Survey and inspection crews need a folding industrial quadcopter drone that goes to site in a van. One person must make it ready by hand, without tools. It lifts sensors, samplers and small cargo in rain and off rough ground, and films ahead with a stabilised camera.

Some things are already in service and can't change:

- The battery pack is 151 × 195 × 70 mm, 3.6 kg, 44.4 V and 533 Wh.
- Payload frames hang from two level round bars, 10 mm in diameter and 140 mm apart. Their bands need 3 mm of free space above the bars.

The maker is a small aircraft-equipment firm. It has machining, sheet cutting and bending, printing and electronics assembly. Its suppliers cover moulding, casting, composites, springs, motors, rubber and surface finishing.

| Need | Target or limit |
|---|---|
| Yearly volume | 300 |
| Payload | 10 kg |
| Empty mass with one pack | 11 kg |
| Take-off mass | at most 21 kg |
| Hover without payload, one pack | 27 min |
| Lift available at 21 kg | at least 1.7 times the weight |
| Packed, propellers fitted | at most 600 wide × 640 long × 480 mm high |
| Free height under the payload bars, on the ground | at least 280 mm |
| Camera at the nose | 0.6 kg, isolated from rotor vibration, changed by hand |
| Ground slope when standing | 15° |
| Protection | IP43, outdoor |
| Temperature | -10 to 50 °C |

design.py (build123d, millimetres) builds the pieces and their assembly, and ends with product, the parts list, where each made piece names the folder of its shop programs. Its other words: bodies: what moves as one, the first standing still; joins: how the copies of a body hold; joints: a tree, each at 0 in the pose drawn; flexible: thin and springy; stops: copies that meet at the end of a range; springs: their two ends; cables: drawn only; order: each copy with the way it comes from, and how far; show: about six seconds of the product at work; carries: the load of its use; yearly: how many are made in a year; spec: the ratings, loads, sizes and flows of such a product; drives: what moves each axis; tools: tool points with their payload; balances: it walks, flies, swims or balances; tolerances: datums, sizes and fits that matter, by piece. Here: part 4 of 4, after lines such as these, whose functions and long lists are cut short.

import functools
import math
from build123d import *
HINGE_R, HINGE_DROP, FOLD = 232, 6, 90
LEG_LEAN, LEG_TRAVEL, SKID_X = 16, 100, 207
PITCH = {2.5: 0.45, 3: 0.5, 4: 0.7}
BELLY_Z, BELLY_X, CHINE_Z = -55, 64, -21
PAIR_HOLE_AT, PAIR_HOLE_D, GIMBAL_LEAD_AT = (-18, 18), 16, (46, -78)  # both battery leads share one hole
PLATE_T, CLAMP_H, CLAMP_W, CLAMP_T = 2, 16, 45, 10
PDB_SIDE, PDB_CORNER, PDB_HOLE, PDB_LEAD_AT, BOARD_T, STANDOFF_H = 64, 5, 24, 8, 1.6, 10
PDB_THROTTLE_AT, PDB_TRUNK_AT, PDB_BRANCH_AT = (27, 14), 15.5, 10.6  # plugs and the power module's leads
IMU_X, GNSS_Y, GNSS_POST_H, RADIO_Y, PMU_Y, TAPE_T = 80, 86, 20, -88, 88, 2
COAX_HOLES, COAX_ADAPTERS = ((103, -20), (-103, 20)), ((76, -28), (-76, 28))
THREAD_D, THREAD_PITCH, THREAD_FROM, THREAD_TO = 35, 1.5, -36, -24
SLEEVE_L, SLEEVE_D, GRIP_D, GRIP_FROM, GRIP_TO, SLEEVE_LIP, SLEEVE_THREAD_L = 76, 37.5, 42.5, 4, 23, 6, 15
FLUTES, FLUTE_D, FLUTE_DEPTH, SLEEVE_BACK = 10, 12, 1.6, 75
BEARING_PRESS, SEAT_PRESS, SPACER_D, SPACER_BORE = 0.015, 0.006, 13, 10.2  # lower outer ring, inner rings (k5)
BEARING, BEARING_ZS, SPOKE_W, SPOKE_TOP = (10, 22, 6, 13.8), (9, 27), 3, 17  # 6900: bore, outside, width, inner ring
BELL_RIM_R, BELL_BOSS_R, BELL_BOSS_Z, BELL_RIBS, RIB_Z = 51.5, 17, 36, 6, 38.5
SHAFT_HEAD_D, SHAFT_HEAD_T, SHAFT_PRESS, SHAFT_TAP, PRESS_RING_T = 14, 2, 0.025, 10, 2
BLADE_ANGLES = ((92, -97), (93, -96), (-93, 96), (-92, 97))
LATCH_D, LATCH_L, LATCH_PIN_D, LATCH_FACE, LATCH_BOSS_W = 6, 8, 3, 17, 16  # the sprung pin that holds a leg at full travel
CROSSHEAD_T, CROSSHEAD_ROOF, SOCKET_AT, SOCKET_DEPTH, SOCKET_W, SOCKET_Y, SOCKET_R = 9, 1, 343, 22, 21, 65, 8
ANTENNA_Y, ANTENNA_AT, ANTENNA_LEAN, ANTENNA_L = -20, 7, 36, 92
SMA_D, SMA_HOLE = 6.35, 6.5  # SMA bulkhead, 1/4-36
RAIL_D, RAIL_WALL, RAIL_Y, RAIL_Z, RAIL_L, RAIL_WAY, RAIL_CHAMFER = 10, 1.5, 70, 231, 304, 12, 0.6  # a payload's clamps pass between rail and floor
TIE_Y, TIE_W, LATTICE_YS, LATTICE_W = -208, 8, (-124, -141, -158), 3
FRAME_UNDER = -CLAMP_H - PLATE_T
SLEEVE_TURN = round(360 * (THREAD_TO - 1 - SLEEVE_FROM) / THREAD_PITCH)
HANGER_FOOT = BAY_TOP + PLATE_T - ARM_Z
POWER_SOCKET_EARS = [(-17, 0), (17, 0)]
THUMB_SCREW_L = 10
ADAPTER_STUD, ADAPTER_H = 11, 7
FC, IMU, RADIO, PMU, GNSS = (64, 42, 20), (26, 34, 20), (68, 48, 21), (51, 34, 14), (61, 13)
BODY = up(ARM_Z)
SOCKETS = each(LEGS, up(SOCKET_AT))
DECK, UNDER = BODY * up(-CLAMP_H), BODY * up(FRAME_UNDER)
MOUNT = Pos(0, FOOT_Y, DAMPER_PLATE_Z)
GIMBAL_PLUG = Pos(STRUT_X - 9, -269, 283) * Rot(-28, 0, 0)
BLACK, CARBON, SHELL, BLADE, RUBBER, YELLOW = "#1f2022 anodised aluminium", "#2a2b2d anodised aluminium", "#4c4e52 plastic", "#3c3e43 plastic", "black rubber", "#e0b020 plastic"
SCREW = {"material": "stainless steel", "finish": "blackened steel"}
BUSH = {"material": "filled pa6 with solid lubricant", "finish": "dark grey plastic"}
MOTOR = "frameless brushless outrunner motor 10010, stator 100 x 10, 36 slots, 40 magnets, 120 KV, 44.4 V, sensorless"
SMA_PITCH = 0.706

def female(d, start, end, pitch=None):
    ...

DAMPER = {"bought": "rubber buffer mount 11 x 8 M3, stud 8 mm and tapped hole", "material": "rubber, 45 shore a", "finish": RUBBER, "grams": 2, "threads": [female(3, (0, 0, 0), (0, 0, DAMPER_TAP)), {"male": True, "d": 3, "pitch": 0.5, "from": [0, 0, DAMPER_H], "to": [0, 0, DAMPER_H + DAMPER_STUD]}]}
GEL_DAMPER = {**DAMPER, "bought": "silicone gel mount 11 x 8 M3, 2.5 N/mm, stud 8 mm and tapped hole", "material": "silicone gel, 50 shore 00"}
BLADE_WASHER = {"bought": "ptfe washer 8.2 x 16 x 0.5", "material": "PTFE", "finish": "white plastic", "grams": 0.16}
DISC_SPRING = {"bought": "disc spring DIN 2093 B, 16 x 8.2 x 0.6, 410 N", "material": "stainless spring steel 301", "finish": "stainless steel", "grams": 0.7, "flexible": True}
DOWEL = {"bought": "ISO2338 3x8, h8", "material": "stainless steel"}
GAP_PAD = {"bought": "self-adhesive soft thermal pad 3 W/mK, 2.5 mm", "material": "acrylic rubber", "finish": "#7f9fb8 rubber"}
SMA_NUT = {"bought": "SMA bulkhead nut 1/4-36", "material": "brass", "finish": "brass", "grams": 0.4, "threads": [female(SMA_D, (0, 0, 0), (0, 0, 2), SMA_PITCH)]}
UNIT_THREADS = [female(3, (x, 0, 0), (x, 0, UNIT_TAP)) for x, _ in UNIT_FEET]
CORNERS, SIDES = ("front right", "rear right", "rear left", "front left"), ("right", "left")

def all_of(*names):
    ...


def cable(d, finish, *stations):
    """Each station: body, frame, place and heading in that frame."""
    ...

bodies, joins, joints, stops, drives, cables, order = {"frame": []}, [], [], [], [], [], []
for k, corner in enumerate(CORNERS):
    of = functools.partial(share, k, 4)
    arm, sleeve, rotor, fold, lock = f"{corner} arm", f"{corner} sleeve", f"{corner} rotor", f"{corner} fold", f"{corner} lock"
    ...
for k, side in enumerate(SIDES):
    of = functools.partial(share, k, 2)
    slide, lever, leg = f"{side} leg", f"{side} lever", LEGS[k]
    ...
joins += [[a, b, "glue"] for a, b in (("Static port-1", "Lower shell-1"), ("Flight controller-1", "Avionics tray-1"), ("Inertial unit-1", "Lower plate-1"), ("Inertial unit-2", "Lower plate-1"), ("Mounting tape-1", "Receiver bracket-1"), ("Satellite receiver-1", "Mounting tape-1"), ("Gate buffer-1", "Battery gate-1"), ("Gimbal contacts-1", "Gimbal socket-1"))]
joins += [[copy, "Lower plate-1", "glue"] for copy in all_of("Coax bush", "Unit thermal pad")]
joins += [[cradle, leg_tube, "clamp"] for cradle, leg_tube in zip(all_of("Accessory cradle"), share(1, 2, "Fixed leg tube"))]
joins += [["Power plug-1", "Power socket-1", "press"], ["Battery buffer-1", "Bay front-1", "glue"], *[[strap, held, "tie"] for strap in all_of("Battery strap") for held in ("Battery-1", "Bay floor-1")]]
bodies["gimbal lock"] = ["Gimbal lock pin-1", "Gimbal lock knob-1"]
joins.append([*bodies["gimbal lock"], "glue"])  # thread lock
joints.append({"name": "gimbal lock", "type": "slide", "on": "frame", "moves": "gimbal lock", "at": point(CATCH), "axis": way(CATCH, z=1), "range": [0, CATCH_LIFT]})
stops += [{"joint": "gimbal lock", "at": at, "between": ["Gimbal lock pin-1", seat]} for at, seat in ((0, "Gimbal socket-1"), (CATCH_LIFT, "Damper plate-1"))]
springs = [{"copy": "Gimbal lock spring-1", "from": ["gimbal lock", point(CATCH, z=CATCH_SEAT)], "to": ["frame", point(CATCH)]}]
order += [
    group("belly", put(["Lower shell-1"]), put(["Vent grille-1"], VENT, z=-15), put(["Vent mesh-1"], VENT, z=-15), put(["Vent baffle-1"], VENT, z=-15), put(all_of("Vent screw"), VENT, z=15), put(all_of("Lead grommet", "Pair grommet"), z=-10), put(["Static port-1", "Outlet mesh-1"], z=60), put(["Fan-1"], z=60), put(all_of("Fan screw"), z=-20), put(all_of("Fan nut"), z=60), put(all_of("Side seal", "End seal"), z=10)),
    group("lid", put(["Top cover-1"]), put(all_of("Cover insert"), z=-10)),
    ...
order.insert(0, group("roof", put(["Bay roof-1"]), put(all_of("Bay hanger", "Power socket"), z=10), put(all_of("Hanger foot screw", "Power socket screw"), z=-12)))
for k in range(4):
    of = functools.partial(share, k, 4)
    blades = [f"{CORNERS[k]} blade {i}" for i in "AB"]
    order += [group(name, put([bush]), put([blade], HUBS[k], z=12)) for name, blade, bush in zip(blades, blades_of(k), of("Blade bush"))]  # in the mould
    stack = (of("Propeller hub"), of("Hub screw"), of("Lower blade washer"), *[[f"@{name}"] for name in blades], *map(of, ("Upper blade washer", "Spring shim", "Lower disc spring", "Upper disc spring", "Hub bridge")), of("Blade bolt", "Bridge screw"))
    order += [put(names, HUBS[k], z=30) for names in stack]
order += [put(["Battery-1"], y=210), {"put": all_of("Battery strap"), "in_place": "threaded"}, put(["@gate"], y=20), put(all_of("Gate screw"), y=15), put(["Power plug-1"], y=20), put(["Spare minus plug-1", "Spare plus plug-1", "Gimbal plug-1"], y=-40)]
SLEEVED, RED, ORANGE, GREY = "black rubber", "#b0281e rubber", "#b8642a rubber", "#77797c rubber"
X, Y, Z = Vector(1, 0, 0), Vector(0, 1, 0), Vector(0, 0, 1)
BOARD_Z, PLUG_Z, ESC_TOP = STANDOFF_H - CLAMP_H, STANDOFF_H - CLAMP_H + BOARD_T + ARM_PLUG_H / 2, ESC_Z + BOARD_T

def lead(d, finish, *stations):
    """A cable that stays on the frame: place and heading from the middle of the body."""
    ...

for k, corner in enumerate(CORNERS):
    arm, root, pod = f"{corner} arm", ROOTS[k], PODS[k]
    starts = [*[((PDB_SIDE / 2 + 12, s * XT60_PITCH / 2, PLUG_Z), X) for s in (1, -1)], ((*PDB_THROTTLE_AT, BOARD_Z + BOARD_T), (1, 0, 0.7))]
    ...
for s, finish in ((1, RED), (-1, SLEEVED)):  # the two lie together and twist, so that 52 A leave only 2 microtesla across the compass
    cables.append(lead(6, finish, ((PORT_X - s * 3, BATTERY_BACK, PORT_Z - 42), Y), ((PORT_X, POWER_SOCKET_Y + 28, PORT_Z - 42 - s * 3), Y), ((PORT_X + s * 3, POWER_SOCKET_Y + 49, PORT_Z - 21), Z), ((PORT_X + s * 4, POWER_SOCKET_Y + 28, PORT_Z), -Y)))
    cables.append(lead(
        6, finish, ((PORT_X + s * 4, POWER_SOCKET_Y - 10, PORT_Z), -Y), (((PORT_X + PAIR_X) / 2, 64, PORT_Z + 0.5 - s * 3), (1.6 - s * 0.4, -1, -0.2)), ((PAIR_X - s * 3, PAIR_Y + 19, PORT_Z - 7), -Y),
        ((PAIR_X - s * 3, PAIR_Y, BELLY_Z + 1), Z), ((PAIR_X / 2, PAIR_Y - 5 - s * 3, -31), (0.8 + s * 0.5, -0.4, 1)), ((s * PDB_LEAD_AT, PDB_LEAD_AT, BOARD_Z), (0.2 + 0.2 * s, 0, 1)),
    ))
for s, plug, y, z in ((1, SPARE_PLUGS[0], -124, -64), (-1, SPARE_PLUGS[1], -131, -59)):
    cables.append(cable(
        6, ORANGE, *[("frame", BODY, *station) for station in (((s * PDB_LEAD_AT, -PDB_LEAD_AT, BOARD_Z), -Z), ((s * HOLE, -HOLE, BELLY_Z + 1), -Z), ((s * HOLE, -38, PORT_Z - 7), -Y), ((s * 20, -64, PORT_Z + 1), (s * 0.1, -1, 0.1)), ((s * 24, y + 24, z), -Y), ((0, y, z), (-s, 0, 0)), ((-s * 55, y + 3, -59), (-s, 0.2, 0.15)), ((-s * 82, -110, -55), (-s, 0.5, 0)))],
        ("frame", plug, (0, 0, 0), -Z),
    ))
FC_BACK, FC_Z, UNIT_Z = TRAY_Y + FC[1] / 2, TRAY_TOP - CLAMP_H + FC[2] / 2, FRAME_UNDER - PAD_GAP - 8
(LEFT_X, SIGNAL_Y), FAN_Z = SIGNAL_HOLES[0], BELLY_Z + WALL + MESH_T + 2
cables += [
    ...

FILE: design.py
    lead(2.5, GREY, ((-FC[0] / 2, SIGNAL_Y - 2, FC_Z), -X), ((LEFT_X, SIGNAL_Y - 2, FRAME_UNDER), -Z), ((-RADIO[0] / 2, SIGNAL_Y - 2, UNIT_Z - 2), X)),
    lead(2.5, GREY, ((0, FC_BACK, FC_Z + 5), Y), ((0, 0, 13), Y), ((0, GNSS_Y - GNSS[0] / 2, 11), Y)),
    lead(3, GREY, ((-3, FC_BACK, FC_Z), Y), ((0, -PDB_TRUNK_AT * math.sqrt(2), BOARD_Z + BOARD_T), (0, 1, -1))),
    *[lead(2.5, GREY, ((s * 7, FC_BACK, FC_Z + 4), Y), ((s * 22, -28, 11), (s, 1, 0)), ((s * (IMU_X - IMU[0] / 2), 0, 0), (s, 0, -0.2))) for s in (1, -1)],
    *[lead(1.4, SLEEVED, ((s * RADIO[0] / 2, RADIO_Y + 18, UNIT_Z - 5), (s, 0, 0)), ((s * 70, -50, UNIT_Z - 8), (s * 0.4, 1, 0)), ((x, y - 10, UNIT_Z - 9), Y), ((x, y, -CLAMP_H - ADAPTER_STUD), Z)) for s, (x, y) in zip((1, -1), COAX_ADAPTERS)],
    *[cable(1.4, SLEEVED, ("frame", DECK, (x, y, ADAPTER_H), Z), ("frame", DECK, ((x + u) / 2, (y + v) / 2, ADAPTER_H + 12), (u - x, v - y, 0)), ("frame", DECK, (u, v, 0), -Z), ("frame", socket, (-4, ANTENNA_Y, 14), -Z), ("frame", socket, (SOCKET_W / 2 - 7, ANTENNA_Y, ANTENNA_AT), X)) for (x, y), (u, v), socket in zip(COAX_ADAPTERS, COAX_HOLES, SOCKETS)],
    cable(3, GREY, *[("frame", BODY, *station) for station in (((PMU[0] / 2, PMU_Y, UNIT_Z), X), ((44, 60, UNIT_Z - 8), -Y), ((46, -60, UNIT_Z - 10), -Y), ((GIMBAL_LEAD_AT[0] + 1.5, GIMBAL_LEAD_AT[1], BELLY_Z + 1), -Z), ((48, -94, HANGER_FOOT + 3), -Y), ((48, TIE_Y, HANGER_FOOT - 6), -Y))], ("frame", GIMBAL_PLUG, (0, 0, 10), -Z)),
    cable(3, GREY, ("frame", GIMBAL_PLUG, (0, 0, -10), -Z), ("frame", MOUNT, (38, -6, 12), (-1, 0, 0)), ("frame", MOUNT, (16, -2, 13), -X), ("frame", MOUNT, (3, 0, 0), -Z)),
    cable(3, GREY, *[("frame", BODY, *station) for station in (((RADIO[0] / 2, GIMBAL_LEAD_AT[1], UNIT_Z - 8), X), ((GIMBAL_LEAD_AT[0] - 1.5, GIMBAL_LEAD_AT[1], BELLY_Z + 1), -Z), ((44, -94, HANGER_FOOT + 3), -Y), ((43, -200, HANGER_FOOT - 9), (-0.1, -1, -0.3)))], ("frame", MOUNT, (20, 22, 40), (-1, -1, -0.9)), ("frame", MOUNT, (-4, 0, 0), (-0.2, 0, -1))),
]

product = {
    "name": "Folding industrial quadcopter drone",
    "yearly": 300,
    "pieces": {
        "Lower plate": {"folder": "lower_plate", "material": "aluminium 7075-T6", "finish": CARBON},
        "Upper plate": {"folder": "upper_plate", "material": "aluminium 7075-T6", "finish": CARBON},
        "Root clamp": {"folder": "root_clamp", "material": "aluminium 7075-T6", "finish": BLACK},
        "Upper root screw": {"bought": "ISO7380 M3x25, thread lock", **SCREW},
        "Lower root screw": {"bought": "ISO7380 M3x8, thread lock", **SCREW},
        "Stub screw": {"bought": "ISO7380 M3x10, thread lock", **SCREW},
        "Top cover": {"folder": "top_cover", "material": "PC-ABS", "finish": SHELL},
        "Lower shell": {"folder": "lower_shell", "material": "PC-ABS", "finish": SHELL},
        "Cover insert": {"bought": "INSERT M3x5"},
        "Cover screw": {"bought": "ISO7380 M3x8, nylon patch", **SCREW},
        "Side seal": {"folder": "side_seal", "material": "foam", "finish": RUBBER},
        "End seal": {"folder": "end_seal", "material": "foam", "finish": RUBBER},
        "Arm grommet": {"bought": "rubber grommet for a 35 mm hole, 35 x 28, 2 mm panel", "material": "rubber EPDM", "finish": RUBBER, "grams": 5.3},
        "Lead grommet": {"bought": "rubber grommet for an 8 mm hole, 8 x 5, 1.5 mm panel", "material": "rubber EPDM", "finish": RUBBER, "grams": 0.5},
        "Pair grommet": {"bought": "rubber grommet for a 16 mm hole, 16 x 12, 1.5 mm panel", "material": "rubber EPDM", "finish": RUBBER, "grams": 1.4},
        "Signal grommet": {"bought": "rubber grommet for a 12 mm hole, 12 x 8, 2 mm panel", "material": "rubber EPDM", "finish": RUBBER, "grams": 0.95},
        "Static port": {"bought": "static pressure port with a 3 mm barb, flange 14", "material": "ABS", "finish": "black plastic", "grams": 0.3},
        "Outlet mesh": {"bought": "woven filter mesh, 0.3 mm openings, cut to size", "material": "polyester mesh", "finish": "#0c0c0d plastic", "grams": 0.3},
        "Fan": {"bought": "axial fan 40 x 40 x 10, 12 V 1 W, 11 m3/h", "material": "PBT-GF30", "finish": "black plastic", "grams": 17},
        "Fan screw": {"bought": "ISO7380 M3x18", **SCREW},
        "Fan nut": {"bought": "ISO10511 M3", **SCREW},
        "Vent grille": {"folder": "vent_grille", "material": "aluminium 6061-T6", "finish": BLACK},
        "Vent mesh": {"bought": "woven filter mesh, 0.3 mm openings, cut to size", "material": "polyester mesh", "finish": "#0c0c0d plastic", "grams": 1},
        "Vent baffle": {"folder": "vent_baffle", "material": "PA12", "finish": "black plastic"},
        "Vent screw": {"bought": "TAPPING 2.9x13"},
        "Power board": {"folder": "power_board", "material": "FR4", "finish": "green"},
        "Board standoff": {"bought": "hexagon spacer M3, 10 long, tapped through", "material": "aluminium", "finish": "aluminium", "grams": 0.5, "threads": [female(3, (0, 0, 0), (0, 0, STANDOFF_H))]},
        "Standoff screw": {"bought": "ISO7380 M3x6, thread lock", **SCREW},
        "Power board screw": {"bought": "ISO7380 M3x6, thread lock", **SCREW},
        "Arm socket": {"bought": "XT60PW board socket, keyed, 60 A", "material": "PA6", "finish": YELLOW, "grams": 4},
        "Arm plug": {"bought": "XT60 plug, keyed, 60 A", "material": "PA6", "finish": YELLOW, "grams": 3.5},
        "Tray damper": DAMPER,
        "Tray damper screw": {"bought": "ISO7380 M3x6, thread lock", **SCREW},
        "Avionics tray": {"folder": "avionics_tray", "material": "phenolic laminate", "finish": "black plastic"},
        "Tray nut": {"bought": "ISO10511 M3", **SCREW},
        "Flight controller": {"bought": "flight controller with barometer and static tube nipple, 9 V 5 W", "material": "aluminium", "finish": "aluminium", "grams": 66},
        "Inertial unit": {"bought": "inertial measurement unit, damped, CAN, 9 V 1 W", "material": "aluminium", "finish": "aluminium", "grams": 40},
        "Receiver standoff": {"bought": "hexagon spacer M3, 20 long, tapped through", "material": "aluminium", "finish": "aluminium", "grams": 1, "threads": [female(3, (0, 0, 0), (0, 0, GNSS_POST_H))]},
        "Receiver bracket": {"folder": "receiver_bracket", "material": "phenolic laminate", "finish": "black plastic"},
        "Bracket screw": {"bought": "ISO7380 M3x6, thread lock", **SCREW},
        "Satellite receiver": {"bought": "GNSS receiver with compass, CAN, 9 V 1 W", "material": "PC", "finish": "white plastic", "grams": 60},
        "Mounting tape": {"bought": "double-sided acrylic foam tape 32 x 26 x 2", "material": "foam", "finish": "grey plastic", "grams": 1},
        "Unit thermal pad": {**GAP_PAD, "grams": 4},
        "Radio unit": {"bought": "2.4 GHz control and video air unit, 12 V 8 W", "material": "aluminium", "finish": "dark grey paint", "grams": 70, "threads": UNIT_THREADS},
        "Power module": {"bought": "power module, 52 V in, 9 V 3 A and 12 V 5 A out, fused, with battery data port", "material": "aluminium", "finish": "aluminium", "grams": 45, "threads": UNIT_THREADS},
        "Unit screw": {"bought": "ISO7380 M3x6, thread lock", **SCREW},
        "Antenna": {"bought": "2.4 GHz blade antenna with 1/4-36 bulkhead stud and 120 mm MMCX lead", "material": "ABS", "finish": "#141415 plastic", "grams": 14, "threads": [{"male": True, "d": SMA_D, "pitch": SMA_PITCH, "from": [0, 0, 0], "to": [-7, 0, 0]}]},
        "Coax bush": {"bought": "insulating bush 5 x 6.4 x 3.5, flange 9, nylon", "material": "PA6", "finish": "white plastic", "grams": 0.1},
        "Coax adapter": {"bought": "bulkhead adapter, SMA jack to MMCX jack", "material": "brass", "finish": "brass", "grams": 3, "threads": [{"male": True, "d": SMA_D, "pitch": SMA_PITCH, "from": [0, 0, 0], "to": [0, 0, -ADAPTER_STUD]}]},
        "Adapter nut": SMA_NUT,
        "Antenna nut": SMA_NUT,
        "Arm stub": {"folder": "arm_stub", "material": "aluminium 7075-T6", "finish": CARBON},
        "Lead plug": {"folder": "lead_plug", "material": "silicone", "finish": RUBBER},
        "Hinge fork": {"folder": "hinge_fork", "material": "aluminium 7075-T6", "finish": BLACK, "threads": [{"male": True, "d": THREAD_D, "pitch": THREAD_PITCH, "from": [THREAD_FROM, 0, 0], "to": [THREAD_TO - 1, 0, 0]}]},
        "Stub dowel": DOWEL,
        "Hinge pin": {"bought": "ISO2338 6x28, h8", "material": "stainless steel"},
        "Hinge tongue": {"folder": "hinge_tongue", "material": "aluminium 7075-T6", "finish": BLACK},
        "Hinge bush": {"bought": "flanged composite bush 6 x 8 x 4, flange 12", "material": "mild steel strip with sintered bronze and PTFE lining", "finish": "tin-plated steel", "grams": 1.13},
        "Arm tube": {"folder": "arm_tube", "material": "aluminium 6061-T6", "finish": CARBON},
        "Arm dowel": DOWEL,
        "Lock sleeve": {"folder": "lock_sleeve", "material": "aluminium 6061-T6", "finish": BLACK, "threads": [female(THREAD_D, (0, 0, 0), (0, 0, SLEEVE_THREAD_L), THREAD_PITCH)]},
        "Sleeve O-ring": {"bought": "ORING 28x1.5"},
        "Motor base": {"folder": "motor_base", "material": "aluminium 7075-T6", "finish": BLACK},
        "Pod plug": {"folder": "pod_plug", "material": "silicone", "finish": RUBBER},
        "Neck screw": {"bought": "ISO4762 M3x14, thread lock", **SCREW},
        "Locating screw": {"bought": "ISO7380 M2.5x5, thread lock", **SCREW},
        "Lamp window": {"folder": "lamp_window", "material": "PC", "finish": "#e8e8e8 plastic"},
        "Speed controller": {"folder": "speed_controller", "material": "FR4", "finish": "green"},
        "Controller screw": {"bought": "ISO7380 M3x8, thread lock", **SCREW},
        "Thermal pad": {**GAP_PAD, "grams": 7},
        "Pod gasket": {"folder": "pod_gasket", "material": "silicone", "finish": RUBBER},
        "Pod cover": {"folder": "pod_cover", "material": "aluminium 6061-T6", "finish": BLACK},
        "Pod cover screw": {"bought": "ISO7380 M3x8, thread lock", **SCREW},
        "Phase grommet": {"bought": "rubber grommet for a 4 mm hole, 4 x 2.5, 1 mm panel", "material": "rubber EPDM", "finish": RUBBER, "grams": 0.1},
        "Stator carrier": {"folder": "stator_carrier", "material": "aluminium 7075-T6", "finish": BLACK},
        "Motor inlet mesh": {"bought": "woven wire mesh, 0.5 mm openings, 0.2 mm wire, welded band 108 x 6.5", **SCREW, "grams": 1.6},
        "Motor screw": {"bought": "ISO7380 M4x10, thread lock", **SCREW},
        "Stator core": {"bought": MOTOR, "material": "laminated silicon steel", "finish": "steel", "grams": 140},
        "Stator winding": {"bought": MOTOR, "material": "copper", "finish": "copper", "grams": 80},
        "Bearing outer ring": {"bought": "BEARING 6900, 2RS, C3"},
        "Bearing inner ring": {"bought": "BEARING 6900, 2RS, C3"},
        "Wave washer": {"bought": "wave spring washer for bearing 608, 21.6 x 17.8 x 0.3, 30 N", "material": "stainless spring steel 301", "finish": "stainless steel", "grams": 0.28, "flexible": True},
        "Bearing spacer": {"folder": "bearing_spacer", "material": "aluminium 6061-T6", "finish": "aluminium"},
        "Magnet ring": {"bought": MOTOR, "material": "steel ring with neodymium magnets", "finish": "#1d1e20 paint", "grams": 148},
        "Rotor bell": {"folder": "rotor_bell", "material": "aluminium 7075-T6", "finish": BLACK},
        "Motor outlet mesh": {"bought": "woven wire mesh, 0.5 mm openings, 0.2 mm wire, welded band 110 x 6.5", **SCREW, "grams": 1.6},
        "Rotor shaft": {"folder": "rotor_shaft", "material": "stainless steel 303", "finish": "stainless steel"},
        "Press ring": {"folder": "press_ring", "material": "stainless steel 303", "finish": "stainless steel"},
        "Shaft screw": {"bought": "ISO7380 M4x10, thread lock", **SCREW},
        "Propeller hub": {"folder": "propeller_hub", "material": "aluminium 7075-T6", "finish": BLACK},
        "Hub screw": {"bought": "ISO4762 M3x10, thread lock", **SCREW},
        "Lower blade washer": BLADE_WASHER,
        "Upper blade washer": BLADE_WASHER,
        "Spring shim": {"bought": "shim washer 8.2 x 16 x 0.5", "material": "stainless steel", "finish": "stainless steel", "grams": 0.6},
        "Lower disc spring": DISC_SPRING,
        "Upper disc spring": DISC_SPRING,
        "Hub bridge": {"folder": "hub_bridge", "material": "aluminium 7075-T6", "finish": BLACK},
        "Blade bolt": {"bought": "ISO4762 M4x12, thread lock", **SCREW},
        "Bridge screw": {"bought": "ISO7380 M3x8, thread lock", "material": "stainless steel", "finish": "stainless steel"},
        "Propeller blade CW": {"folder": "propeller_blade_cw", "material": "PA6-GF30", "finish": BLADE},
        "Propeller blade CCW": {"folder": "propeller_blade_ccw", "material": "PA6-GF30", "finish": BLADE},
        "Blade bush": {"bought": "knurled mould-in bush 8.1 x 10 x 9", "material": "brass", "finish": "brass", "grams": 2},
        "Leg socket": {"folder": "leg_socket", "material": "aluminium 6061-T6", "finish": BLACK},
        "Window seal": {"bought": "self-adhesive closed-cell foam tape 2 x 6", "material": "foam", "finish": RUBBER, "grams": 0.4},
        "Socket screw": {"bought": "ISO7380 M4x10, thread lock", **SCREW},
        "Fixed leg tube": {"folder": "fixed_leg_tube", "material": "aluminium 6061-T6", "finish": CARBON},
        "Leg pin screw": {"bought": "ISO7380 M2.5x5, thread lock", **SCREW},
        "Rail clamp": {"folder": "rail_clamp", "material": "aluminium 6061-T6", "finish": BLACK},
        "Lock clamp": {"folder": "lock_clamp", "material": "aluminium 7075-T6", "finish": BLACK},
        "Foot clamp": {"folder": "foot_clamp", "material": "aluminium 6061-T6", "finish": BLACK},
        "Leg clamp screw": {"bought": "ISO4762 M3x12, thread lock", **SCREW},
        "Accessory cradle": {"folder": "accessory_cradle", "material": "aluminium 6061-T6", "finish": BLACK},
        "Cradle screw": {"bought": "ISO4762 M3x10, thread lock", **SCREW},
        "Leg bush": {"bought": "flanged plain bush 16 x 18 x 12, flange 24, plastic", **BUSH, "grams": 1.2},
        "Lock bolt": {"bought": "ISO7380 M4x30, thread lock", **SCREW},
        "Lock washer": {"bought": "ISO7089 M4", **SCREW},
        "Lock lever": {"folder": "lock_lever", "material": "aluminium 6061-T6", "finish": "#c0202c anodised aluminium"},
        "Leg latch": {"bought": "mini indexing plunger M6, thread 8 long, 3 mm pin, 4 mm stroke, pull knob, thread lock", **SCREW, "grams": 9, "threads": [{"male": True, "d": LATCH_D, "pitch": 1, "from": [0, 0, 0], "to": [0, 0, -LATCH_L]}]},
        "Sliding leg tube": {"folder": "sliding_leg_tube", "material": "aluminium 6061-T6", "finish": CARBON},
        "Crosshead": {"folder": "crosshead", "material": "aluminium 6061-T6", "finish": BLACK},
        "Skid tee": {"folder": "skid_tee", "material": "aluminium 6061-T6", "finish": BLACK},
        "Skid": {"folder": "skid", "material": "aluminium 7075-T6", "finish": CARBON},
        "Skid cap": {"folder": "skid_cap", "material": "rubber EPDM", "finish": RUBBER},
        "Bay rail": {"folder": "bay_rail", "material": "aluminium 6061-T6", "finish": CARBON},
        "Rail screw": {"bought": "ISO7380 M3x8, thread lock", **SCREW},
        "Bay hanger": {"folder": "bay_hanger", "material": "aluminium 6061-T6", "finish": BLACK},
        "Hanger foot screw": {"bought": "ISO7380 M4x10, thread lock", **SCREW},
        "Hanger head screw": {"bought": "ISO7380 M4x10, thread lock", **SCREW},
        "Bay roof": {"folder": "bay_roof", "material": "aluminium 7075-T6", "finish": CARBON},
        "Bay floor": {"folder": "bay_floor", "material": "aluminium 6061-T6", "finish": CARBON},
        "Bay post": {"folder": "bay_post", "material": "aluminium 6061-T6", "finish": BLACK},
        "Bay side": {"folder": "bay_side", "material": "aluminium 6061-T6", "finish": CARBON},
        "Bay front": {"folder": "bay_front", "material": "aluminium 7075-T6", "finish": CARBON},
        "Roof screw": {"bought": "ISO7380 M3x8, thread lock", **SCREW},
        "Floor screw": {"bought": "ISO7380 M3x8, thread lock", **SCREW},
        "Side screw": {"bought": "ISO7380 M3x8, thread lock", **SCREW},
        "Front screw": {"bought": "ISO7380 M3x8, thread lock", **SCREW},
        "Brace screw": {"bought": "ISO7380 M3x8, thread lock", **SCREW},
        "Outrigger strut": {"folder": "outrigger_strut", "material": "aluminium 6061-T6", "finish": BLACK},
        "Damper foot": {"folder": "damper_foot", "material": "aluminium 6061-T6", "finish": BLACK},
        "Gimbal damper": GEL_DAMPER,
        "Gimbal damper screw": {"bought": "ISO7380 M3x6, thread lock", **SCREW},
        "Damper plate": {"folder": "damper_plate", "material": "aluminium 6061-T6", "finish": CARBON},
        "Damper nut": {"bought": "ISO10511 M3", **SCREW},
        "Gimbal socket": {"folder": "gimbal_socket", "material": "aluminium 6061-T6", "finish": BLACK},
        "Gimbal contacts": {"bought": "spring contact insert, 10 poles, 12 V 5 A", "material": "PBT", "finish": "black plastic", "grams": 10},
        "Gimbal socket screw": {"bought": "ISO7380 M3x8, thread lock", **SCREW},
        "Gimbal lock pin": {"folder": "gimbal_lock_pin", "material": "stainless steel 303", "finish": "stainless steel"},
        "Gimbal lock spring": {"folder": "gimbal_lock_spring", "material": "stainless steel 304", "finish": "stainless steel"},
        "Gimbal lock knob": {"bought": "DIN466 M3, thread lock", **SCREW},
        "Battery": {"bought": "lithium polymer smart battery 12S 44.4 V 12 Ah 533 Wh, 20 C, with protection, thermistor and data lead", "material": "PC", "finish": "#2b2c2e plastic", "grams": 3600},
        "Battery buffer": {"folder": "battery_buffer", "material": "foam", "finish": RUBBER},
        "Battery gate": {"folder": "battery_gate", "material": "aluminium 7075-T6", "finish": CARBON},
        "Gate buffer": {"folder": "gate_buffer", "material": "foam", "finish": RUBBER},
        "Gate screw": {"bought": "knurled thumb screw M3 x 10, with collar, head 12 x 7.5, nylon patch", **SCREW, "grams": 3.7, "threads": [{"male": True, "d": 3, "pitch": PITCH[3], "from": [0, 0, 0], "to": [0, 0, -THUMB_SCREW_L]}]},
        "Battery strap": {"bought": "hook-and-loop battery strap 20 x 600", "material": "fabric", "finish": "black fabric", "grams": 12},
        "Gimbal plug": {"bought": "XT30 plug and socket, keyed, 15 A", "material": "PA6", "finish": YELLOW, "grams": 3},
        "Power socket": {"bought": "anti-spark battery socket, keyed, 150 A and 4 signal pins, with two brass M3 inserts", "material": "PA6", "finish": "black plastic", "grams": 16, "threads": [female(3, (x, 0, 0), (x, 0, 4)) for x, _ in POWER_SOCKET_EARS]},
        "Power socket screw": {"bought": "ISO7380 M3x6, thread lock", **SCREW},
        "Power plug": {"bought": "anti-spark battery plug, keyed, 150 A and 4 signal pins", "material": "PA6", "finish": "black plastic", "grams": 14},
        "Spare minus plug": {"bought": "bullet plug 7 mm, female, shrouded, 150 A", "material": "PA6", "finish": "#c47a2c plastic", "grams": 9},
        "Spare plus plug": {"bought": "anti-spark bullet plug 7 mm, male, shrouded, 150 A", "material": "PA6", "finish": "#c0202c plastic", "grams": 9},
    },
    "bodies": bodies,
    "joins": joins,
    "joints": joints,
    "stops": stops,
    "springs": springs,
    "drives": drives,
    "tools": [{"on": "Bay rail-1", "at": [0, 0, RAIL_Z], "payload_kg": 10}],  # the load clamps round both rails
    "carries": [{"on": all_of("Bay rail"), "newtons": 100}],
    "balances": True,
    "tolerances": {
        "Stator carrier": {"features": [{"at": [0, 0, z + BEARING[2] / 2], "size": "JS6", "ra": 0.8} for z in BEARING_ZS]},
        "Rotor shaft": {"features": [{"at": [(BEARING[0] + over) / 2, 0, z], "size": "js5", "ra": 0.4} for over, z in ((SEAT_PRESS, BEARING_ZS[1]), (SHAFT_PRESS, RIB_Z))]},
    },
    "cables": cables,
    "order": order,
    "show": [
        {"move": {f"{side} lever": 360 for side in SIDES}, "seconds": 0.4},
        {"move": {f"{side} leg": LEG_TRAVEL for side in SIDES}, "seconds": 0.8},
        {"move": {**{f"{side} lever": 0 for side in SIDES}, **{f"{corner} fold": FOLD for corner in CORNERS}}, "seconds": 1.4},
        {"move": {f"{corner} lock.{part}": to for corner in CORNERS for part, to in (("slide", SLEEVE_BACK), ("turn", SLEEVE_TURN))}, "seconds": 0.7},
        {"move": {f"{corner} blade {i}": -angle for corner, angles in zip(CORNERS, BLADE_ANGLES) for i, angle in zip("AB", angles)}, "seconds": 0.9},
        {"move": {f"{corner} rotor": 1800 for corner in CORNERS}, "seconds": 2.5, "steady": True},
    ],
    "spec": {
        "grams": 11000,
        "volts": 44.4, "watts": 1000, "run_hours": 0.45,  # hover without load
        "ip": 43, "use": "outdoor", "celsius": [-10, 50], "rpm": 2800,
        "loads": [{"joint": f"{CORNERS[0]} fold", "newton_metres": 62}],
    },
}
